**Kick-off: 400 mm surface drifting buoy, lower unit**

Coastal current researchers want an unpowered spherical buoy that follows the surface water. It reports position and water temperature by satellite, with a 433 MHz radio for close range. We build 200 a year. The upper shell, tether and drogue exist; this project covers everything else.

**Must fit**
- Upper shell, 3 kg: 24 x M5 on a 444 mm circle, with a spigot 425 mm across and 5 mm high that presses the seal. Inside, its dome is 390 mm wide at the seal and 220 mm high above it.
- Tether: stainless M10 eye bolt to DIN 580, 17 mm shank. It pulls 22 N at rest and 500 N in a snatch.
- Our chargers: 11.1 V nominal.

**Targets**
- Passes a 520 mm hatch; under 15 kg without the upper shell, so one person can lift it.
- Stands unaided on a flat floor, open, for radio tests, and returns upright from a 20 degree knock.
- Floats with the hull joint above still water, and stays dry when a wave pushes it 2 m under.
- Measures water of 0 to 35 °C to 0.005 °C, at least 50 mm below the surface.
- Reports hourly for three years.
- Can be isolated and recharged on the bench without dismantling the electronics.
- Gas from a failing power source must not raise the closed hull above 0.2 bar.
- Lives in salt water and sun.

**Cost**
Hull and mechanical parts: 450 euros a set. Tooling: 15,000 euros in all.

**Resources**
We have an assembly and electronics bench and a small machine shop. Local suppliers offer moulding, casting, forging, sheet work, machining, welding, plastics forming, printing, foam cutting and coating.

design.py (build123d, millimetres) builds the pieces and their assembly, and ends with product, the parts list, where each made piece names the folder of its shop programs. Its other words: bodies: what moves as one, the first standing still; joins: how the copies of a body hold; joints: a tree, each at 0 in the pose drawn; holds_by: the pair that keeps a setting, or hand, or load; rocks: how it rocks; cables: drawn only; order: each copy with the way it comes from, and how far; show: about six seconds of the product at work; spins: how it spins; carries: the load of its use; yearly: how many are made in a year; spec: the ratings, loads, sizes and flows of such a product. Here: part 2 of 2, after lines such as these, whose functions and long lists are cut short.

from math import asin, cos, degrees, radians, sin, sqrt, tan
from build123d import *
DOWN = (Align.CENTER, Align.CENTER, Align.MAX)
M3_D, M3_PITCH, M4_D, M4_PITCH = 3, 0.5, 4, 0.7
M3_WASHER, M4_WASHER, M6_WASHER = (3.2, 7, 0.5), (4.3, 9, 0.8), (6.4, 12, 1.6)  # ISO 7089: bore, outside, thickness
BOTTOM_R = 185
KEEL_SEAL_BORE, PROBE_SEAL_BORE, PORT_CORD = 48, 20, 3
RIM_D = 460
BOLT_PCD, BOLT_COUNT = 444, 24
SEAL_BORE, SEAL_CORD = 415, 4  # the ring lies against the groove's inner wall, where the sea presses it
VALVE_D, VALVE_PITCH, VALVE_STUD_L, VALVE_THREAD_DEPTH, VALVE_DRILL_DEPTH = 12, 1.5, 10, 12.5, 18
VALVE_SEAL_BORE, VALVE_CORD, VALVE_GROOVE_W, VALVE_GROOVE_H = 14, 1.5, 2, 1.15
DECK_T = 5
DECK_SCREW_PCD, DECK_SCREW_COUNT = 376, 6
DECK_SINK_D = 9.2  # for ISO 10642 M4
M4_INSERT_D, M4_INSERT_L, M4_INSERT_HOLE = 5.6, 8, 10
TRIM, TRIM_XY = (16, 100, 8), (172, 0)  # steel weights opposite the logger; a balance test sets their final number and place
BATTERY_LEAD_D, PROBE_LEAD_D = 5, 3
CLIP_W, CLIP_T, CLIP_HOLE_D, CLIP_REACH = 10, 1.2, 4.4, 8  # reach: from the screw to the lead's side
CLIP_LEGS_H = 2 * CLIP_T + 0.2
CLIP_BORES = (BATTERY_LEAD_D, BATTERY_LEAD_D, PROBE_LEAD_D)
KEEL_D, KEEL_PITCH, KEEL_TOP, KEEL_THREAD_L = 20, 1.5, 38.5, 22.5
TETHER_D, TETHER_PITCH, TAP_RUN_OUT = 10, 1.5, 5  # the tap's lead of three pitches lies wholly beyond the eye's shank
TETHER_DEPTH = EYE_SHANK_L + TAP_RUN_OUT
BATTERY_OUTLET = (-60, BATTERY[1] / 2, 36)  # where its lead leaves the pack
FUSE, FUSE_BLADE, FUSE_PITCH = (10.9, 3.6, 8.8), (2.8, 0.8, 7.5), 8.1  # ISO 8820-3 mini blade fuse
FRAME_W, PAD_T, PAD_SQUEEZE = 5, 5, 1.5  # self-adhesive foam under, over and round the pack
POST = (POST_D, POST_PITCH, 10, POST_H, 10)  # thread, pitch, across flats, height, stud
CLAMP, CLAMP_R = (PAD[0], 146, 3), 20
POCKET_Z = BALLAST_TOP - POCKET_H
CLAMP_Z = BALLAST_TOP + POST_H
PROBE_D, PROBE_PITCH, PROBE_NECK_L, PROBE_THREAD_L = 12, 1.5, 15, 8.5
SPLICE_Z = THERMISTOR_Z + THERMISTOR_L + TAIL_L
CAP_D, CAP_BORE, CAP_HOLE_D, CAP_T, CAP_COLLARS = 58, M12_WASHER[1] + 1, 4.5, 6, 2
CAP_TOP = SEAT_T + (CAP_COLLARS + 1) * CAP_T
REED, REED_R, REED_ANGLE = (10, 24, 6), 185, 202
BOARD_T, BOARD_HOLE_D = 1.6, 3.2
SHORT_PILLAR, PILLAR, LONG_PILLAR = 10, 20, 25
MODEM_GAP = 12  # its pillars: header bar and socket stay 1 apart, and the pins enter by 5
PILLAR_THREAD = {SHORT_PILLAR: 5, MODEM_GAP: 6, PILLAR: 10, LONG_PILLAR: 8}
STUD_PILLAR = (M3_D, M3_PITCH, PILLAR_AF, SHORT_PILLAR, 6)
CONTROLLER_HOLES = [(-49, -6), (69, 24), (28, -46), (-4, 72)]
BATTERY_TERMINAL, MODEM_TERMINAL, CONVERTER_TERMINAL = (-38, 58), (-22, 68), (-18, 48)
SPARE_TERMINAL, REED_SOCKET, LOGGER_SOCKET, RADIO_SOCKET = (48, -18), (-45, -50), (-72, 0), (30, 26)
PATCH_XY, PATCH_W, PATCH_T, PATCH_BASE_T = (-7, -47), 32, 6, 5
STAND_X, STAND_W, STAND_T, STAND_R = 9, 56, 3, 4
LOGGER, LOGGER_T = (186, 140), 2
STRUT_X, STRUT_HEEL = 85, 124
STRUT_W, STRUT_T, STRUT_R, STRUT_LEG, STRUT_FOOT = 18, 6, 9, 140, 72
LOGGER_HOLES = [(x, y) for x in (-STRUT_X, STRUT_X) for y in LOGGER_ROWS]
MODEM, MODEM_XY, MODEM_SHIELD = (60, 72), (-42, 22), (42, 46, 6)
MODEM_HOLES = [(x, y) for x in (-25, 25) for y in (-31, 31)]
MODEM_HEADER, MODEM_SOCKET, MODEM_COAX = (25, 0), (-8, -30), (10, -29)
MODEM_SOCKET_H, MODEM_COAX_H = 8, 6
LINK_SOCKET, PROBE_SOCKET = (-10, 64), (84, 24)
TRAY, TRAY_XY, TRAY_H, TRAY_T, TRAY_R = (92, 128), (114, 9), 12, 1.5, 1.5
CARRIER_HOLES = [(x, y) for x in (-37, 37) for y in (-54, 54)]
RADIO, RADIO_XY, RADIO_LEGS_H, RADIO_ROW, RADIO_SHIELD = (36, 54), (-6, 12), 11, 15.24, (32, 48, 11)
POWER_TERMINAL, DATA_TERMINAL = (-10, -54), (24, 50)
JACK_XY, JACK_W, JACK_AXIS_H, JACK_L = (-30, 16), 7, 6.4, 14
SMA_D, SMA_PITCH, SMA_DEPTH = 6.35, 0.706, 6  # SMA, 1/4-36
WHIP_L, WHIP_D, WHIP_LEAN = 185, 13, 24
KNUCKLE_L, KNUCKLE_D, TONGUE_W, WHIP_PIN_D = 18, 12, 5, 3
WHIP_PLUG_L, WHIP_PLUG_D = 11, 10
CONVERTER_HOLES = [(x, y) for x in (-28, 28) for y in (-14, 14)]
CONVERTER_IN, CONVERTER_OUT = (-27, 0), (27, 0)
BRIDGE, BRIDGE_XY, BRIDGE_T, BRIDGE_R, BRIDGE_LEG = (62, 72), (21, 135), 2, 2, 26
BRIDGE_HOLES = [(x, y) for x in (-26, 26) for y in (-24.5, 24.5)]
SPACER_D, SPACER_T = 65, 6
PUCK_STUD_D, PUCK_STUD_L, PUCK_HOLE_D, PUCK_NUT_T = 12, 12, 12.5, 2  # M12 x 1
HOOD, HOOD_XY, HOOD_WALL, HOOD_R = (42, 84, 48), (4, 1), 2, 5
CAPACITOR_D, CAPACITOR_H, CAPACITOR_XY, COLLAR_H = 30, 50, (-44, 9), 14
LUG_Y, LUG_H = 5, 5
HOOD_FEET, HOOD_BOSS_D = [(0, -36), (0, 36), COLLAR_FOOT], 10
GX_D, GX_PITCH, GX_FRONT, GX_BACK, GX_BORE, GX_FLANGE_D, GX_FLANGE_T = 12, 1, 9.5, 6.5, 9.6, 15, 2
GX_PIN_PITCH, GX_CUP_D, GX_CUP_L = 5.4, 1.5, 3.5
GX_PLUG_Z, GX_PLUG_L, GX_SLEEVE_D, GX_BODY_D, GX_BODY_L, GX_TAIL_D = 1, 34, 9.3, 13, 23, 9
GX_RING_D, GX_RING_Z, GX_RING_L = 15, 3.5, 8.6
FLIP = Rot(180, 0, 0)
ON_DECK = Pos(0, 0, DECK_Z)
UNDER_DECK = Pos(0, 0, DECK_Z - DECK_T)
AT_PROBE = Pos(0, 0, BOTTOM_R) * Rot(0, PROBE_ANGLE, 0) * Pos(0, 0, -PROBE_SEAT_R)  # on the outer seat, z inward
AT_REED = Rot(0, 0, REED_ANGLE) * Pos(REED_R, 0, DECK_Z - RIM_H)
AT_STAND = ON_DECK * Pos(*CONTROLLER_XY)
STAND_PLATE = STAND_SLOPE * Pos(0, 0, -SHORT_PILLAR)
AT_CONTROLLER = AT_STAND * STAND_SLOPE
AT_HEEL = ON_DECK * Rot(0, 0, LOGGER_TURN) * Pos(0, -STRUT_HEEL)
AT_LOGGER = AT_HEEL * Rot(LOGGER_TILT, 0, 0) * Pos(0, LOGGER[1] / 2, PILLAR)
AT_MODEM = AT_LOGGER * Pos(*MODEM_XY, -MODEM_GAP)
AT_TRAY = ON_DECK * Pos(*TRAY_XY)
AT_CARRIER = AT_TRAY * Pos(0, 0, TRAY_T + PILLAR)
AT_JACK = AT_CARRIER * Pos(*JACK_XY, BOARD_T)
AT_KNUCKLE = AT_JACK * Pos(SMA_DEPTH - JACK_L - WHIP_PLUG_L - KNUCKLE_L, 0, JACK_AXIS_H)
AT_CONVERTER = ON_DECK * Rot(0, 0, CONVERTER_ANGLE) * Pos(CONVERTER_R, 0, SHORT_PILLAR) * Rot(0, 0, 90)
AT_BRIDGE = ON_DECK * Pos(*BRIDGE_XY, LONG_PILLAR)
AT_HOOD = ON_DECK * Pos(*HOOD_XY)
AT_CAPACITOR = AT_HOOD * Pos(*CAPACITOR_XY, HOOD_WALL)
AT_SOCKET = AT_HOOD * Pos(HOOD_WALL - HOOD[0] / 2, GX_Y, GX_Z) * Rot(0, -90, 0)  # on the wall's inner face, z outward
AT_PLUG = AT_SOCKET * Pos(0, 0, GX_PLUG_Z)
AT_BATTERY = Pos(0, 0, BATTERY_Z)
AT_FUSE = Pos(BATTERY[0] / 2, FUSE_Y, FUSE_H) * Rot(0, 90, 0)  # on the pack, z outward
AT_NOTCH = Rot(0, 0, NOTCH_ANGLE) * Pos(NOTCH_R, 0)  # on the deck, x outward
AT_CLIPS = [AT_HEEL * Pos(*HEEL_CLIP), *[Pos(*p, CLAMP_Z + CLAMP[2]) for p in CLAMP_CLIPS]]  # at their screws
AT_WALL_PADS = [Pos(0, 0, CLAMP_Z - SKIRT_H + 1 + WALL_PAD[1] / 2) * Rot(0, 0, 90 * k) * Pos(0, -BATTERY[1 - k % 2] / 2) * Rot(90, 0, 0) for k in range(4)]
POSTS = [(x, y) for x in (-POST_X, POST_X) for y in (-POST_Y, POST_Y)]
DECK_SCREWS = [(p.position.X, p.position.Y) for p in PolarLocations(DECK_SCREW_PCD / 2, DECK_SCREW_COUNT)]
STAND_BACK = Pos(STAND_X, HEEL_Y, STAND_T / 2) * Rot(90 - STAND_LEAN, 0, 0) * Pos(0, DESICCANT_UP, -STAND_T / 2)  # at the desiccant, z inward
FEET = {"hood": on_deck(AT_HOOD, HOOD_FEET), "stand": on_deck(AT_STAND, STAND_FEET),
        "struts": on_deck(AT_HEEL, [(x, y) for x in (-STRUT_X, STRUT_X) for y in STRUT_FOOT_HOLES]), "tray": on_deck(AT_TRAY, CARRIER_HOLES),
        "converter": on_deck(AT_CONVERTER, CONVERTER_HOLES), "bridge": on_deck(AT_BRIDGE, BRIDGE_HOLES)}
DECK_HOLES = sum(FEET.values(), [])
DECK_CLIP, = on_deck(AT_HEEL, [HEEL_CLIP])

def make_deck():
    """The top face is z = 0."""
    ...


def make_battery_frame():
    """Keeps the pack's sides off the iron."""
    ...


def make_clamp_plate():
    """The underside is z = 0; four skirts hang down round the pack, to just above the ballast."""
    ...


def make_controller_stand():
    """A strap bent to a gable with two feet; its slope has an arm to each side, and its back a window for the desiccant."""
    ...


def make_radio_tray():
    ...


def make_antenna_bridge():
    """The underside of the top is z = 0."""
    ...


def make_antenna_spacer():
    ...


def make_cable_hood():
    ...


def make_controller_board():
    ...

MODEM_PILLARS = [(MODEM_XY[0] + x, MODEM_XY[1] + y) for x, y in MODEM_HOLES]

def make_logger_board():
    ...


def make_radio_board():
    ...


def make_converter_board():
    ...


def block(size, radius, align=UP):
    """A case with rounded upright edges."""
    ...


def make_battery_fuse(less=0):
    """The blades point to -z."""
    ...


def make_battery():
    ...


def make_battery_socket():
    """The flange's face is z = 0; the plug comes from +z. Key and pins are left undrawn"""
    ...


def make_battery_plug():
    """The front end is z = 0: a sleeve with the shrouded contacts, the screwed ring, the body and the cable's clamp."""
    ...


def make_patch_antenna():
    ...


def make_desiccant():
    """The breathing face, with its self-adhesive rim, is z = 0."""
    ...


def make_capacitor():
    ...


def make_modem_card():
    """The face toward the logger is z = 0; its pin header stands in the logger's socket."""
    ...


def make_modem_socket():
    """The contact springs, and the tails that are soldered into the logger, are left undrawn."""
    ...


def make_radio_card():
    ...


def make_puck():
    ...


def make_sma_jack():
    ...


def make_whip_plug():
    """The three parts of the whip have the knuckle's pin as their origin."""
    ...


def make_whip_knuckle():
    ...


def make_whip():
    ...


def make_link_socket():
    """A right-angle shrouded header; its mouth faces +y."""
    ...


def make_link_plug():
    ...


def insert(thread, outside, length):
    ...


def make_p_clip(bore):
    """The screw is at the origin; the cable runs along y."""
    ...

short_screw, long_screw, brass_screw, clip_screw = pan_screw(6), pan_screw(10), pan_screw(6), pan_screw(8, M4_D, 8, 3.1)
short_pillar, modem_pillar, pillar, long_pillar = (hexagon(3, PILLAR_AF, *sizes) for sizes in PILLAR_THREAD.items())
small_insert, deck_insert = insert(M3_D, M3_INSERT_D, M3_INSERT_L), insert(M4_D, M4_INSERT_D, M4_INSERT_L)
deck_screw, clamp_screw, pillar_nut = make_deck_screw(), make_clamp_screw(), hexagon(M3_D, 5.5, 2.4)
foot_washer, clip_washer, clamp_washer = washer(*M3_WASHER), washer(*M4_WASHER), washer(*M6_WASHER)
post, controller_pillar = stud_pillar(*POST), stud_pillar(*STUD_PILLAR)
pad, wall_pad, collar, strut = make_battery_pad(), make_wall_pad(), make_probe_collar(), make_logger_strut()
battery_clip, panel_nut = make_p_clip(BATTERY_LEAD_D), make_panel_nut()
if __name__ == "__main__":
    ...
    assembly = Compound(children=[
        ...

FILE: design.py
        Pos(0, 0, POCKET_Z + PAD_T) * make_battery_frame(),  # Battery frame-1
        AT_BATTERY * make_battery(),  # Battery-1
        AT_BATTERY * AT_FUSE * make_battery_fuse(),  # Battery fuse-1
        *[place * wall_pad for place in AT_WALL_PADS],  # Wall pad
        Pos(0, 0, CLAMP_Z) * make_clamp_plate(),  # Clamp plate-1
        *[Pos(*p, CLAMP_Z + CLAMP[2]) * clamp_washer for p in POSTS],  # Clamp washer
        *[Pos(*p, CLAMP_Z + CLAMP[2] + M6_WASHER[2]) * clamp_screw for p in POSTS],  # Clamp screw
        ON_DECK * make_deck(),  # Deck-1
        ON_DECK * Pos(*TRIM_XY) * block(TRIM, 1),  # Trim weight-1
        *[ON_DECK * Pos(*p, (2 * 4.48 - DECK_SINK_D) / 2) * deck_screw for p in DECK_SCREWS],  # Deck screw
        ON_DECK * Pos(*DECK_CLIP) * insert(M4_D, M4_INSERT_D, DECK_T),  # Clip insert-1
        *[place * battery_clip for place in AT_CLIPS[:2]],  # Battery clip
        AT_CLIPS[2] * make_p_clip(PROBE_LEAD_D),  # Cable clip-1
        *[place * Pos(0, 0, CLIP_LEGS_H) * clip_washer for place in AT_CLIPS],  # Clip washer
        *[place * Pos(0, 0, CLIP_LEGS_H + M4_WASHER[2]) * clip_screw for place in AT_CLIPS],  # Clip screw
        AT_HOOD * make_cable_hood(),  # Cable hood-1
        *[ON_DECK * Pos(*p) * FLIP * small_insert for p in FEET["hood"]],  # Hood insert
        AT_SOCKET * make_battery_socket(),  # Battery socket-1
        AT_SOCKET * Pos(0, 0, HOOD_WALL) * panel_nut,  # Socket nut-1
        AT_PLUG * make_battery_plug(),  # Battery plug-1
        AT_CAPACITOR * make_capacitor(),  # Reservoir capacitor-1
        AT_STAND * make_controller_stand(),  # Controller stand-1
        *[AT_STAND * STAND_PLATE * Pos(*p) * controller_pillar for p in CONTROLLER_HOLES],  # Controller pillar
        *[AT_STAND * STAND_PLATE * Pos(*p, -STAND_T) * FLIP * pillar_nut for p in CONTROLLER_HOLES],  # Pillar nut
        AT_STAND * STAND_BACK * Pos(0, 0, STAND_T) * make_desiccant(),  # Desiccant-1
        AT_CONTROLLER * make_controller_board(),  # Controller board-1
        *[AT_CONTROLLER * Pos(*p, BOARD_T) * brass_screw for p in CONTROLLER_HOLES],  # Controller screw
        AT_CONTROLLER * Pos(*PATCH_XY, BOARD_T) * block((PATCH_W, PATCH_W, PATCH_BASE_T), 1),  # Patch amplifier-1
        AT_CONTROLLER * Pos(*PATCH_XY, BOARD_T + PATCH_BASE_T) * make_patch_antenna(),  # Patch antenna-1
        *[AT_HEEL * Pos(x, 0) * strut for x in (-STRUT_X, STRUT_X)],  # Logger strut
        *[AT_LOGGER * Pos(*p, -PILLAR) * pillar for p in LOGGER_HOLES],  # Logger pillar
        *[AT_LOGGER * Pos(*p, -PILLAR - STRUT_T) * FLIP * long_screw for p in LOGGER_HOLES],  # Strut screw
        AT_LOGGER * make_logger_board(),  # Logger board-1
        *[AT_LOGGER * Pos(*p, LOGGER_T) * short_screw for p in LOGGER_HOLES + MODEM_PILLARS],  # Logger screw
        AT_LOGGER * Pos(*LINK_SOCKET, LOGGER_T) * make_link_socket(),  # Link socket-1
        AT_LOGGER * Pos(*LINK_SOCKET, LOGGER_T) * make_link_plug(),  # Link plug-1
        *[AT_MODEM * Pos(*p) * modem_pillar for p in MODEM_HOLES],  # Modem pillar
        AT_MODEM * Pos(*MODEM_HEADER, MODEM_GAP) * FLIP * make_modem_socket(),  # Modem socket-1
        AT_MODEM * make_modem_card(),  # Modem card-1
        AT_MODEM * Pos(0, 0, -BOARD_T) * block(MODEM_SHIELD, 1, DOWN),  # Modem shield-1
        *[AT_MODEM * Pos(*p, -BOARD_T) * FLIP * short_screw for p in MODEM_HOLES],  # Modem screw
        AT_TRAY * make_radio_tray(),  # Radio tray-1
        *[AT_TRAY * Pos(*p, TRAY_T) * pillar for p in CARRIER_HOLES],  # Radio pillar
        AT_CARRIER * make_radio_board(),  # Radio board-1
        *[AT_CARRIER * Pos(*p, BOARD_T) * short_screw for p in CARRIER_HOLES],  # Radio screw
        AT_CARRIER * Pos(*RADIO_XY, BOARD_T) * make_radio_card(),  # Radio card-1
        AT_CARRIER * Pos(*RADIO_XY, 2 * BOARD_T + RADIO_LEGS_H) * block(RADIO_SHIELD, 1.5),  # Radio shield-1
        AT_JACK * make_sma_jack(),  # Antenna jack-1
        AT_KNUCKLE * make_whip_plug(),  # Whip plug-1
        AT_KNUCKLE * make_whip_knuckle(),  # Whip knuckle-1
        AT_KNUCKLE * Rot(0, -WHIP_LEAN, 0) * make_whip(),  # Whip-1
        *[ON_DECK * Pos(*p) * short_pillar for p in FEET["converter"]],  # Converter pillar
        AT_CONVERTER * make_converter_board(),  # Converter board-1
        *[AT_CONVERTER * Pos(*p, BOARD_T) * short_screw for p in CONVERTER_HOLES],  # Converter screw
        *[ON_DECK * Pos(*p) * long_pillar for p in FEET["bridge"]],  # Bridge pillar
        AT_BRIDGE * make_antenna_bridge(),  # Antenna bridge-1
        *[AT_BRIDGE * Pos(*p, BRIDGE_T) * short_screw for p in BRIDGE_HOLES],  # Bridge screw
        AT_BRIDGE * Pos(0, 0, BRIDGE_T) * make_antenna_spacer(),  # Antenna spacer-1
        AT_BRIDGE * Pos(0, 0, BRIDGE_T + SPACER_T) * make_puck(),  # Puck antenna-1
        AT_BRIDGE * FLIP * panel_nut,  # Puck nut-1
        *[UNDER_DECK * Pos(*p) * FLIP * foot_washer for p in DECK_HOLES],  # Foot washer
        *[UNDER_DECK * Pos(*p, -M3_WASHER[2]) * FLIP * long_screw for p in DECK_HOLES],  # Foot screw
    ])


# ---------------------------------------------------------------- product

def made(folder, material, finish, **more):
    return {"folder": folder, "material": material, "finish": finish, **more}


def unit(name, material, finish, grams, **more):
    return {"bought": name, "material": material, "finish": finish, "grams": grams, **more}


def stainless(name):
    return {"bought": name, "material": "stainless steel 316", "finish": "stainless steel"}


def thread(male, d, pitch, start, end):
    return {"male": male, "d": d, "pitch": pitch, "from": list(start), "to": list(end)}


def brass_pillar(length, grams):
    depth = PILLAR_THREAD[length]
    return unit(f"hexagon standoff M3 x {length}, female-female, 5.5 across flats, brass", "brass", "brass", grams,
                threads=[thread(False, 3, 0.5, (0, 0, 0), (0, 0, depth)), thread(False, 3, 0.5, (0, 0, length), (0, 0, length - depth))])


def brass_stud_pillar(d, pitch, across_flats, height, stud, grams):
    return unit(f"male-female hexagon standoff M{d} x {height} + {stud}, {across_flats} across flats, brass", "brass", "brass", grams,
                threads=[thread(True, d, pitch, (0, 0, -1.5 * pitch), (0, 0, -stud)), thread(False, d, pitch, (0, 0, height), (0, 0, height - 2 * d))])


def m4_insert(length, grams):
    return unit(f"heat-set insert M4 x {length}, knurled 6.3, for a {M4_INSERT_D} mm hole, brass", "brass", "brass", grams,
                threads=[thread(False, M4_D, M4_PITCH, (0, 0, 0), (0, 0, -length))])


def epdm_ring(bore, cord):
    return {"bought": f"ORING {bore}x{cord}", "material": "rubber EPDM", "finish": "black rubber"}


def copies(name, last, first=1):
    return [f"{name}-{k}" for k in range(first, last + 1)]


def spot(place, x=0, y=0, z=0):
    return (place * Pos(x, y, z)).position


def way(place, x, y, z):
    return list(spot(place, x, y, z) - spot(place))


def put(names, place=Location(), toward=(0, 0, 1), travel=40):
    return {"put": names, "from": way(place, *toward), "travel": travel}


def screwed_from_below(unit_name):
    """The washers and screws that hold one unit on the deck."""
    numbers = [DECK_HOLES.index(p) + 1 for p in FEET[unit_name]]
    return [put([f"{name}-{k}" for k in numbers], toward=BELOW) for name in ("Foot washer", "Foot screw")]


def clipped(clip, k):
    return [put([name], AT_CLIPS[k - 1]) for name in (clip, f"Clip washer-{k}", f"Clip screw-{k}")]


PATCH = "active GPS patch antenna 32 x 32, 3.3 V 10 mA"
MODEM_UNIT = "satellite short-message modem card, 9 to 16 V, 1.5 A sending, UART"
RADIO_UNIT = "LoRa radio module 433 MHz 1 W, 5 V 0.6 A, UART"
WHIP_UNIT = "whip antenna 433 MHz, SMA, with friction swivel and torque hinge"
LINK = "keyed wire-to-board connector, 4 poles, 2.54 mm, right angle"
BELOW = (0, 0, -1)

# Small screws have a locking patch; nuts and studs are set with threadlocker, which is kept off the ABS
PIECES = {
    "Bowl": made("bowl", "ABS", "#f2690f plastic"),  # the sheet's outer face is an ASA cap, against the sun
    "Flange ring": made("flange_ring", "ABS", "white paint"),  # blocks UV; seal faces and groove stay bare
    "Deck": made("deck", "ABS", "white plastic"),
    "Keel bolt": made("keel_bolt", "stainless steel 316", "stainless steel", threads=[
        thread(True, KEEL_D, KEEL_PITCH, (0, 0, KEEL_TOP), (0, 0, KEEL_TOP - KEEL_THREAD_L)),
        thread(False, TETHER_D, TETHER_PITCH, (0, 0, 0), (0, 0, TETHER_DEPTH))]),
    "Ballast": made("ballast", "cast iron", "dark grey paint"),
    "Probe sheath": made("probe_sheath", "stainless steel 316", "stainless steel", threads=[
        thread(True, PROBE_D, PROBE_PITCH, (0, 0, PROBE_NECK_L), (0, 0, PROBE_NECK_L - PROBE_THREAD_L))]),
    "Probe collar": made("probe_collar", "foam", "black foam"),
    "Probe lid": made("probe_lid", "foam", "black foam"),
    "Battery pad": made("battery_pad", "foam", "black foam"),
    "Battery frame": made("battery_frame", "foam", "black foam"),
    "Wall pad": made("wall_pad", "foam", "black foam"),
    "Clamp plate": made("clamp_plate", "aluminium 5052-H32", "aluminium"),
    "Cable hood": made("cable_hood", "PA12", "white plastic"),
    "Controller stand": made("controller_stand", "aluminium 5052-H32", "#2e3034 paint"),
    "Logger strut": made("logger_strut", "aluminium 5052-H32", "aluminium"),
    "Radio tray": made("radio_tray", "aluminium 5052-H32", "aluminium"),
    "Antenna bridge": made("antenna_bridge", "aluminium 5052-H32", "aluminium"),
    "Antenna spacer": made("antenna_spacer", "acetal (POM)", "#ece6c4 plastic"),
    "Controller board": made("controller_board", "FR4", "#0c8a3c plastic"),
    "Logger board": made("logger_board", "FR4", "#0d4a2a plastic"),
    "Radio board": made("radio_board", "FR4", "#1c3560 plastic"),
    "Converter board": made("converter_board", "FR4", "#2a2c30 plastic"),
    "Main seal": epdm_ring(SEAL_BORE, SEAL_CORD),
    "Keel seal": epdm_ring(KEEL_SEAL_BORE, PORT_CORD),
    "Probe seal": epdm_ring(PROBE_SEAL_BORE, PORT_CORD),
    "Valve seal": epdm_ring(VALVE_SEAL_BORE, VALVE_CORD),
    "Relief valve": unit("pressure relief valve M12x1.5, opens outward at 0.1 bar, tight to 10 m of water", "acetal (POM)", "white plastic", 5, threads=[
        thread(True, VALVE_D, VALVE_PITCH, (0, 0, 0), (0, 0, VALVE_STUD_L))]),
    "Probe washer": unit("large washer ISO7093 M12, 37 x 3, stainless steel A4", "stainless steel 316", "stainless steel", 22.6),
    "Keel nut": stainless("ISO4032 M20x1.5"),
    "Probe nut": stainless("ISO4035 M12x1.5"),
    "Thermistor": unit("precision thermistor cartridge 10 kOhm, 3 x 8, four 0.2 mm nickel leads spliced to a four-core cable", "brass", "brass", 0.5),
    "Probe potting": unit("two-part epoxy potting compound", "epoxy", "black plastic", 0.3),
    "Reed switch": unit("reed switch, normally closed, 30 V 0.2 A, flat case with leads", "ABS", "black plastic", 4),
    "Battery": unit("lithium polymer battery pack 11.1 V 32 Ah, with balancing protection board and its thermistor, fuse socket and sheathed lead 2 x 0.75 mm2",
                    "PVC", "#2f6fc0 plastic", 2050),
    "Battery fuse": unit("mini blade fuse 4 A 32 V, breaks 1000 A", "PA6", "pink plastic", 0.5),
    "Battery socket": unit("GX aviation connector, 12 mm panel socket, 2 pins, 125 V, 5 A", "zinc", "nickel", 6, threads=[
        thread(True, GX_D, GX_PITCH, (0, 0, 0), (0, 0, GX_FRONT))]),
    "Battery plug": unit("GX aviation plug GX12-2, 2 contacts, 5 mm cable, 125 V, 5 A", "zinc", "nickel", 12.3, threads=[
        thread(False, GX_D, GX_PITCH, (0, 0, GX_RING_Z), (0, 0, GX_FRONT - GX_PLUG_Z))]),
    "Battery post": brass_stud_pillar(*POST, 44),
    "Clamp washer": stainless("ISO7089 M6"),
    "Clamp screw": stainless("ISO4762 M6x16"),
    "Deck insert": m4_insert(M4_INSERT_L, 1),
    "Deck screw": stainless("ISO10642 M4x12"),
    "Trim weight": unit("self-adhesive balancing weights, coated steel, 5 g segments, 100 g in two layers", "steel", "dark grey paint", 100),
    "Clip insert": m4_insert(DECK_T, 0.6),
    "Battery clip": unit("nylon P-clip 5 mm, 10 wide, M4, black", "PA6", "black plastic", 0.6, flexible=True),
    "Cable clip": unit("nylon P-clip 3 mm, 10 wide, M4, black", "PA6", "black plastic", 0.5, flexible=True),
    "Clip washer": stainless("ISO7089 M4"),
    "Clip screw": stainless("ISO7045 M4x8"),
    "Hood insert": {"bought": "INSERT M3x6"},
    "Controller pillar": brass_stud_pillar(*STUD_PILLAR, 2.2),
    "Reservoir capacitor": unit("electrolytic capacitor 22000 uF 25 V, 30 x 50, solder lugs", "aluminium", "black plastic", 48),
    "Desiccant": unit("silica gel canister 42 x 20, self-adhesive rim", "PC", "#6b6648 plastic", 22),
    "Patch amplifier": unit(PATCH, "steel", "#2c2c2c paint", 6),
    "Patch antenna": unit(PATCH, "ceramic", "#efe6cf plastic", 24),
    "Modem card": unit(MODEM_UNIT, "FR4", "#3f5f35 plastic", 22),
    "Modem shield": unit(MODEM_UNIT, "steel", "#56684c paint", 24),
    "Modem socket": unit("pin header, female 1x4, 2.54 mm pitch, 8.5 mm high", "PBT-GF30", "black plastic", 0.2),
    "Link socket": unit(LINK, "PBT-GF30", "#4f7fc8 plastic", 2),
    "Link plug": unit(LINK, "PBT-GF30", "black plastic", 1),
    "Radio card": unit(RADIO_UNIT, "FR4", "black plastic", 10),
    "Radio shield": unit(RADIO_UNIT, "steel", "nickel", 16),
    "Antenna jack": unit("SMA jack, right angle, for circuit boards", "brass", "brass", 4, threads=[
        thread(True, SMA_D, SMA_PITCH, (-JACK_L, 0, JACK_AXIS_H), (SMA_DEPTH + 2 - JACK_L, 0, JACK_AXIS_H))]),
    "Whip plug": unit(WHIP_UNIT, "brass", "black plastic", 4, threads=[
        thread(False, SMA_D, SMA_PITCH, (KNUCKLE_L + WHIP_PLUG_L, 0, 0), (KNUCKLE_L + WHIP_PLUG_L - SMA_DEPTH, 0, 0))]),
    "Whip knuckle": unit(WHIP_UNIT, "PC", "black plastic", 2),
    "Whip": unit(WHIP_UNIT, "PC", "black plastic", 14),
    "Puck antenna": unit("satellite puck antenna 64 x 20, stud M12 x 1, coaxial lead", "ASA", "#25262c plastic", 85, threads=[
        thread(True, PUCK_STUD_D, 1, (0, 0, 0), (0, 0, -PUCK_STUD_L))]),
    **{name: unit("thin panel nut M12x1, hexagon 14, 2 thick, brass", "brass", "nickel", 1.1, threads=[
        thread(False, PUCK_STUD_D, 1, (0, 0, 0), (0, 0, PUCK_NUT_T))]) for name in ("Puck nut", "Socket nut")},
    "Controller screw": {"bought": "ISO7045 M3x6", "finish": "brass"},
    "Pillar nut": stainless("ISO4032 M3"),
    "Foot washer": stainless("ISO7089 M3"),
    **{name: stainless("ISO7045 M3x10") for name in ("Strut screw", "Foot screw")},
    **{name: stainless("ISO7045 M3x6") for name in ("Logger screw", "Modem screw", "Radio screw", "Converter screw", "Bridge screw")},
    "Converter pillar": brass_pillar(SHORT_PILLAR, 1.8),
    "Modem pillar": brass_pillar(MODEM_GAP, 2.1),
    **{name: brass_pillar(PILLAR, 3.5) for name in ("Logger pillar", "Radio pillar")},
    "Bridge pillar": brass_pillar(LONG_PILLAR, 4.8),
}

JOINS = [
    ["Flange ring-1", "Bowl-1", "glue"], ["Reed switch-1", "Flange ring-1", "glue"], ["Thermistor-1", "Probe sheath-1", "glue"],
    ["Ballast-1", "Bowl-1", "glue"], ["Reservoir capacitor-1", "Cable hood-1", "glue"],
    ["Battery pad-1", "Ballast-1", "glue"], ["Battery pad-2", "Clamp plate-1", "glue"], ["Battery frame-1", "Battery pad-1", "glue"],
    ["Probe potting-1", "Probe sheath-1", "glue"],
    ["Probe collar-1", "Bowl-1", "glue"], ["Probe collar-2", "Probe collar-1", "glue"], ["Probe lid-1", "Probe collar-2", "glue"],
    ["Desiccant-1", "Controller stand-1", "glue"],  # its adhesive rim peels off when it is renewed
    ["Main seal-1", "Flange ring-1", "rests"],
    ["Trim weight-1", "Deck-1", "glue"],
    *[[name, "Clamp plate-1", "glue"] for name in copies("Wall pad", len(AT_WALL_PADS))],
    ["Battery fuse-1", "Battery-1", "press"],  # held by the socket's sprung contacts, and pulled by hand
    ["Modem socket-1", "Logger board-1", "solder"],
    ["Patch amplifier-1", "Controller board-1", "solder"], ["Link socket-1", "Logger board-1", "solder"], ["Link plug-1", "Link socket-1", "snap"],
    ["Modem shield-1", "Modem card-1", "solder"], ["Radio card-1", "Radio board-1", "solder"], ["Antenna jack-1", "Radio board-1", "solder"],
    # The inserts are knurled, and melted into their holes
    ["Clip insert-1", "Deck-1", "press"],
    *[[name, "Flange ring-1", "press"] for name in copies("Deck insert", DECK_SCREW_COUNT)],
    *[[name, "Cable hood-1", "press"] for name in copies("Hood insert", len(HOOD_FEET))],
]

ORDER = [
    put(["Flange ring-1"]),
    put(copies("Deck insert", DECK_SCREW_COUNT)),
    # The ring is turned over, so that its groove holds the cement while the bowl is set in
    put(["Reed switch-1"], toward=BELOW),
    {"group": "valve", "steps": [put(["Relief valve-1"]), put(["Valve seal-1"])]},
    put(["@valve"], toward=BELOW),
    put(["Bowl-1"], toward=BELOW),
    {"group": "probe", "steps": [
        put(["Probe sheath-1"]), put(["Thermistor-1"], AT_PROBE, travel=45), {"put": ["Probe potting-1"], "in_place": "poured"}, put(["Probe seal-1"], AT_PROBE)]},
    put(["@probe"], AT_PROBE, BELOW),
    # The probe's lead is threaded through washer, nut and cap before its contacts go into their plug
    put(["Probe washer-1"], AT_PROBE, travel=20),
    put(["Probe nut-1"], AT_PROBE, travel=20),
    {"group": "keel", "steps": [put(["Keel bolt-1"]), put(["Keel seal-1"])]},
    put(["@keel"], toward=BELOW, travel=45),
    put(["Ballast-1"], travel=260),
    put(["Keel nut-1"], travel=240),
    *[put([name], AT_PROBE, travel=20) for name in (*copies("Probe collar", CAP_COLLARS), "Probe lid-1")],
    put(copies("Battery post", 4), travel=230),
    put(["Battery pad-1"], travel=230),
    put(["Battery frame-1"], travel=230),
    put(["Battery-1"], travel=230),
    {"group": "clamp", "steps": [put(["Clamp plate-1"]), put(["Battery pad-2"], toward=BELOW, travel=65), put(copies("Wall pad", 4), toward=BELOW, travel=60)]},
    put(["@clamp"], travel=210),
    put(copies("Clamp washer", 4), travel=160),
    put(copies("Clamp screw", 4), travel=160),
    *clipped("Battery clip-2", 2),
    *clipped("Cable clip-1", 3),
    {"put": ["Battery fuse-1"], "path": [way(AT_FUSE, 0, 0, FUSE[2] + FUSE_BLADE[2]), [0, 0, 200]]},
    {"group": "deck", "steps": [
        put(["Deck-1"]),
        put(["Clip insert-1"]),
        {"group": "hood", "steps": [
            put(["Cable hood-1"]), put(copies("Hood insert", len(HOOD_FEET)), toward=BELOW),
            {"put": ["Battery socket-1"], "path": [way(AT_SOCKET, 0, 0, -GX_FRONT - 1), [0, GX_FLANGE_D, 0], [0, 0, -HOOD[2]]]},
            put(["Socket nut-1"], AT_SOCKET, travel=GX_FRONT)]},
        put(["@hood"]),
        *screwed_from_below("hood"),
        put(["Reservoir capacitor-1"]),
        {"group": "stand", "steps": [
            put(["Controller stand-1"]), put(copies("Controller pillar", 4), AT_CONTROLLER),
            {"put": copies("Pillar nut", 4), "path": [way(STAND_PLATE, 0, 0, -4), [-130, 0, 0]]},
            {"put": ["Desiccant-1"], "path": [way(STAND_BACK, 0, 0, 1), [-90, 0, 0]]}]},
        put(["@stand"], travel=80),
        *screwed_from_below("stand"),
        *[step for k in (1, 2) for step in (
            {"group": f"strut {k}", "steps": [
                put([f"Logger strut-{k}"]), put(copies("Logger pillar", 2 * k, 2 * k - 1), AT_LOGGER),
                put(copies("Strut screw", 2 * k, 2 * k - 1), AT_LOGGER, BELOW, 15)]},
            put([f"@strut {k}"]))],
        *screwed_from_below("struts"),
        {"group": "controller", "steps": [put(["Controller board-1"]), put(["Patch amplifier-1", "Patch antenna-1"], AT_CONTROLLER)]},
        put(["@controller"], AT_CONTROLLER),
        put(copies("Controller screw", 4), AT_CONTROLLER),
        {"group": "logger", "steps": [
            put(["Logger board-1"]), put(["Link socket-1", "Link plug-1"], AT_LOGGER), put(["Modem socket-1"], AT_LOGGER, BELOW),
            put(copies("Modem pillar", 4), AT_LOGGER, BELOW), put(copies("Logger screw", 8, 5), AT_LOGGER),
            put(["Modem card-1", "Modem shield-1"], AT_LOGGER, BELOW), put(copies("Modem screw", 4), AT_LOGGER, BELOW)]},
        put(["@logger"], AT_LOGGER),
        put(copies("Logger screw", 4), AT_LOGGER),
        put(["Radio tray-1"]),
        put(copies("Radio pillar", 4)),
        *screwed_from_below("tray"),
        {"group": "radio", "steps": [put(["Radio board-1"]), put(["Antenna jack-1"]), put(["Radio card-1", "Radio shield-1"])]},
        put(["@radio"]),
        put(copies("Radio screw", 4)),
        put(copies("Converter pillar", 4)),
        *screwed_from_below("converter"),
        put(["Converter board-1"]),
        put(copies("Converter screw", 4)),
        put(copies("Bridge pillar", 4)),
        *screwed_from_below("bridge"),
        {"group": "puck", "steps": [put(["Antenna bridge-1"]), put(["Antenna spacer-1"]), put(["Puck antenna-1"]), put(["Puck nut-1"], toward=BELOW)]},
        put(["@puck"]),
        put(copies("Bridge screw", 4)),
        put(["Whip plug-1", "Whip knuckle-1", "Whip-1"], toward=(-1, 0, 0), travel=SMA_DEPTH + 1)]},
    # The hull's three leads are laid over the rim at the notch, and plugged in from above once the deck is down
    put(["@deck"]),
    put(copies("Deck screw", DECK_SCREW_COUNT)),
    put(["Battery plug-1"], AT_PLUG, travel=GX_FRONT + 1),
    *clipped("Battery clip-1", 1),
    put(["Trim weight-1"]),
    put(["Main seal-1"], travel=220),
]

# Rails: the 11.1 V pack has a 4 A fuse in its own case, ahead of its sheathed 2 x 0.75 mm2 lead, which ends in the screwed plug at the hood; there
#   it is also isolated, and charged at 3 A. From the socket a red and black pair of 0.75 mm2 feeds the controller, through its 3 A fuse and
#   the main transistor, which is on while no magnet is at the reed switch.
#   3.3 V, 0.1 A, from the controller's regulator: GPS receiver and patch, RS-485 port, and the logger by the four-wire link.
#   11.1 V switched, 1.5 A, slow start: reservoir capacitor, by the pink and grey pair; from its lugs the modem, by the yellow and black pair.
#   11.1 V switched, 0.4 A: converter, by the orange and black pair; its 5 V, 0.6 A feed the radio by the grey and blue pair.
# Signals: thermistor to the logger's converter (four-core lead); reed switch to the controller (yellow and red); controller to radio
#   (yellow and pink); logger to modem (pin header in its socket); modem to puck (coaxial lead); radio to whip (SMA jack). The RS-485 port is a spare.
# Nothing is driven, so there is no stop button. Leads that end in upright sockets have keyed JST XH plugs


def cable(d, colour, *points):
    """A lead through points, which heads at each from the one before to the one after."""
    ways = [(points[min(k + 1, len(points) - 1)] - p).normalized() + (p - points[max(k - 1, 0)]).normalized() if 0 < k < len(points) - 1
            else points[k + (k == 0)] - points[k - (k > 0)] for k, p in enumerate(points)]
    return {"d": d, "finish": f"{colour} plastic", "through": [["hull", list(p), list(w.normalized())] for p, w in zip(points, ways)]}


def over_deck(*points):
    return [spot(ON_DECK, *p) for p in points]


def in_terminal(place, at, mouth, pole):
    """The end of a wire in a two-pole terminal block whose mouth faces +y or -y, and a point before it."""
    return [spot(place, at[0] + 2.54 * pole, at[1] + mouth * y, BOARD_T + z) for y, z in ((3, 4), (12, 5.5))]


def in_socket(place, at, x=0, y=0, rise=14):
    """The end of a wire in an upright socket, and a point above it."""
    return [spot(place, at[0] + x, at[1] + y, BOARD_T + z) for z in (4, rise)]


def on_lug(pole, side):
    return [spot(AT_CAPACITOR, side * x, pole * LUG_Y, CAPACITOR_H + LUG_H + z) for x, z in ((0.9, 0), (2, 9))]


def in_modem(x):
    return [spot(AT_MODEM, MODEM_SOCKET[0] + x, MODEM_SOCKET[1], -BOARD_T - MODEM_SOCKET_H - z) for z in (12, 0)]


def in_clip(k):
    bore = CLIP_BORES[k - 1]
    return [spot(AT_CLIPS[k - 1], -CLIP_REACH - bore / 2, y, CLIP_T + bore / 2) for y in (-CLIP_W, -CLIP_W / 2, CLIP_W / 2, CLIP_W)]


def through_notch(x, y):
    return [spot(ON_DECK * AT_NOTCH, x, y, z) for z in (-16, -2)]


CABLES = [
    cable(BATTERY_LEAD_D, "#e4e2dc",
          *[spot(AT_BATTERY * Pos(*BATTERY_OUTLET), *p) for p in ((0, 0, 0), (0, 17, 0), (-1, 46, 7), (-3, 51, 25), (-6, 42, 37), (-8, 32, 39))],
          *in_clip(2)[::-1], Vector(-78, 27, 127), Vector(-130, -1, 166), Vector(-166, -27, 216), *through_notch(4, 4),
          *[spot(AT_HEEL, *p) for p in ((76, -37, 9), (86, -36, 17), (98, -30, 18), (107, -20, 10))], *in_clip(1),
          *[spot(AT_HEEL, *p) for p in ((103, 28, 9), (81, 41, 14), (70, 47, 16), (54, 56, 20))], *[spot(AT_PLUG, z=GX_PLUG_L + z) for z in (12, 0)]),
    *[cable(1.9, colour, *[spot(AT_SOCKET, 0, k * GX_PIN_PITCH / 2, -GX_BACK - GX_CUP_L - z) for z in (0, 5)],
            *over_deck((7 + k, -22 + 2 * k, 28), (8 + k, -15 + k, 37), (4 + 1.2 * k, -12, 46), (4 + 1.2 * k, -12, 54),
                       (2 * k - 10, -22, 86), (2.5 * k - 28, -50, 104)),
            *in_terminal(AT_CONTROLLER, BATTERY_TERMINAL, 1, k)[::-1]) for k, colour in ((1, "red"), (-1, "black"))],

    cable(1.9, "#f0561e", *in_terminal(AT_CONTROLLER, CONVERTER_TERMINAL, -1, 1), spot(AT_CONTROLLER, -4, 18, 17), spot(AT_CONTROLLER, 32, 2, 22),
          *over_deck((80, -142, 60), (104, -124, 46)), *in_socket(AT_CONVERTER, CONVERTER_IN, 0, -1.25, 18)[::-1]),
    cable(1.9, "black", *in_terminal(AT_CONTROLLER, CONVERTER_TERMINAL, -1, -1), spot(AT_CONTROLLER, -14, 18, 9), spot(AT_CONTROLLER, 4, -4, 8),
          spot(AT_CONTROLLER, 38, -38, 10), *over_deck((78, -168, 32), (99, -142, 43)), *in_socket(AT_CONVERTER, CONVERTER_IN, 0, 1.25, 18)[::-1]),
    *[cable(1.6, colour, *in_terminal(AT_CONTROLLER, MODEM_TERMINAL, 1, k), *over_deck((k - 24, -48, 132), (k - 33, -22, 145), (k - 42, 14, 120)),
            *on_lug(k, 1)[::-1]) for k, colour in ((1, "#e0868c"), (-1, "#3a3a3a"))],
    *[cable(1.6, colour, *on_lug(k, -1), *over_deck((2 * k - 51, 30 + 2 * k, 78), (2 * k - 62, 52, 62)),
            *in_modem(2 * k)) for k, colour in ((1, "#d8c020"), (-1, "black"))],
    *[cable(1.2, colour, *in_socket(AT_CONTROLLER, LOGGER_SOCKET, 0, 2.5 * k),
            *over_deck((1.3 * k - 60, -122, 88), (1.3 * k - 49, -95, 114), (1.3 * k - 49, -68, 143), (1.3 * k - 54, -28, 172), (1.3 * k - 54, 8, 184)),
            *[spot(AT_LOGGER, LINK_SOCKET[0] + 2.54 * k, LINK_SOCKET[1] + y, LOGGER_T + 4.5) for y in (32, 23)])
      for k, colour in ((-1.5, "white"), (-0.5, "#58b070"), (0.5, "white"), (1.5, "#e8a040"))],
    *[cable(1.4, colour, *in_socket(AT_CONTROLLER, RADIO_SOCKET, 1.25 * k, rise=16),
            *over_deck((48, -92, 101 + 2 * k), (68, -40, 93 + 4 * k), (88, 22, 73 + 4 * k), (108, 64, 64 + 2 * k), (131 + 2 * k, 85, 44)),
            *in_terminal(AT_CARRIER, DATA_TERMINAL, 1, k)[::-1]) for k, colour in ((1, "#e2b428"), (-1, "#e0868c"))],
    *[cable(1.6, colour, *in_socket(AT_CONVERTER, CONVERTER_OUT, 0, 1.25 * k), *over_deck((134, -76 + 1.5 * k, 37), (114 + 2 * k, -72 + 1.5 * k, 32)),
            *in_terminal(AT_CARRIER, POWER_TERMINAL, -1, k)[::-1]) for k, colour in ((-1, "#c8c4b8"), (1, "#5a9cc8"))],
    *[cable(1.2, colour, *in_socket(AT_CONTROLLER, REED_SOCKET, 0, 1.25 * k),
            *over_deck((-68, -152 + k, 62), (-112, -124 + 2 * k, 56), (-150, -78 + 2 * k, 42), (-163 + k, -42, 27)),
            *through_notch(-k - 4, 5)[::-1], *[spot(AT_REED, -x - REED[0] / 2, k, -REED[2] / 2) for x in (10, 0)])
      for k, colour in ((-1, "#d8c020"), (1, "#c8505a"))],
    cable(PROBE_LEAD_D, "#54505c", *[spot(AT_PROBE, 0, 0, z) for z in (SPLICE_Z, PROBE_NECK_L, CAP_TOP, CAP_TOP + 6)],
          Vector(-87, -7, 122), Vector(-74, -24, 122), Vector(-68, -41, 116), *in_clip(3)[::-1],
          Vector(-74, -88, 121), Vector(-128, -62, 180), Vector(-162, -22, 218),
          *through_notch(0, -4), *[spot(AT_LOGGER, *p) for p in ((69, -59, 14), (81, -3, 23), (83, 7, 25), (84, 17, 24))],
          *in_socket(AT_LOGGER, PROBE_SOCKET)[::-1]),
    cable(1.8, "black", *[spot(AT_BRIDGE, 0, 0, BRIDGE_T + SPACER_T - PUCK_STUD_L - z) for z in (0, 8)],
          *over_deck((7, 134, 4), (-14, 122, 3), (-19, 94, 3), (-38, 72, 4), (-80, 58, 12), (-104, 60, 32)),
          *[spot(AT_MODEM, MODEM_COAX[0], MODEM_COAX[1] - y, -BOARD_T - MODEM_COAX_H / 2) for y in (12, 4)]),
]

product = {
    "name": "Spherical surface drifting buoy, 400 mm",
    "yearly": 200,
    # Upper shell, tether, drogue and the magnet that switches it off go on after the radio test
    "pieces": PIECES,
    "bodies": {"hull": ["Bowl-1"], "knuckle": ["Whip knuckle-1"], "whip": ["Whip-1"]},
    "joins": JOINS,
    "joints": [
        # Off the buoy the whip swivels all round and folds through 90 degrees; here it meets puck, stand and link lead first
        {"name": "whip swivel", "type": "hinge", "on": "hull", "moves": "knuckle", "at": list(spot(AT_KNUCKLE, KNUCKLE_L)), "axis": [1, 0, 0],
         "range": [-69, 42], "holds_by": ["Whip plug-1", "Whip knuckle-1"]},
        {"name": "whip hinge", "type": "hinge", "on": "knuckle", "moves": "whip", "at": list(spot(AT_KNUCKLE)), "axis": [0, 1, 0],
         "range": [-10, WHIP_LEAN], "holds_by": ["Whip knuckle-1", "Whip-1"]},
    ],
    # Afloat it rolls about any level axis
    "rocks": {"axis": [0, 1, 0], "centre": [0, 0, BOTTOM_R], "range": [-25, 25]},
    "spins": {"axis": [0, 0, 1], "at": [0, 0, 0]},
    "carries": [{"on": ["Keel bolt-1"], "newtons": 22}],
    "spec": {"size": [RIM_D, RIM_D, None], "grams": 11000, "volts": 11.1, "mates": [["Keel bolt-1", "M10"], ["Flange ring-1", f"PCD {BOLT_PCD}"]],
             "loads": [{"on": "Keel bolt-1", "newtons": 500, "way": [0, 0, -1], "at": [0, 0, 0]}]},
    "cables": CABLES,
    "order": ORDER,
    "show": [
        {"move": {"whip hinge": WHIP_LEAN, "whip swivel": 20}, "seconds": 0.8},
        {"move": {"whip hinge": 0, "whip swivel": 0}, "light": True, "seconds": 0.8},
        {"move": {"rock": 18, "spin": 60}, "seconds": 1.2},
        {"move": {"rock": -18, "spin": 200}, "seconds": 1.8},
        {"move": {"rock": 0, "spin": 360}, "seconds": 1.4},
    ],
}
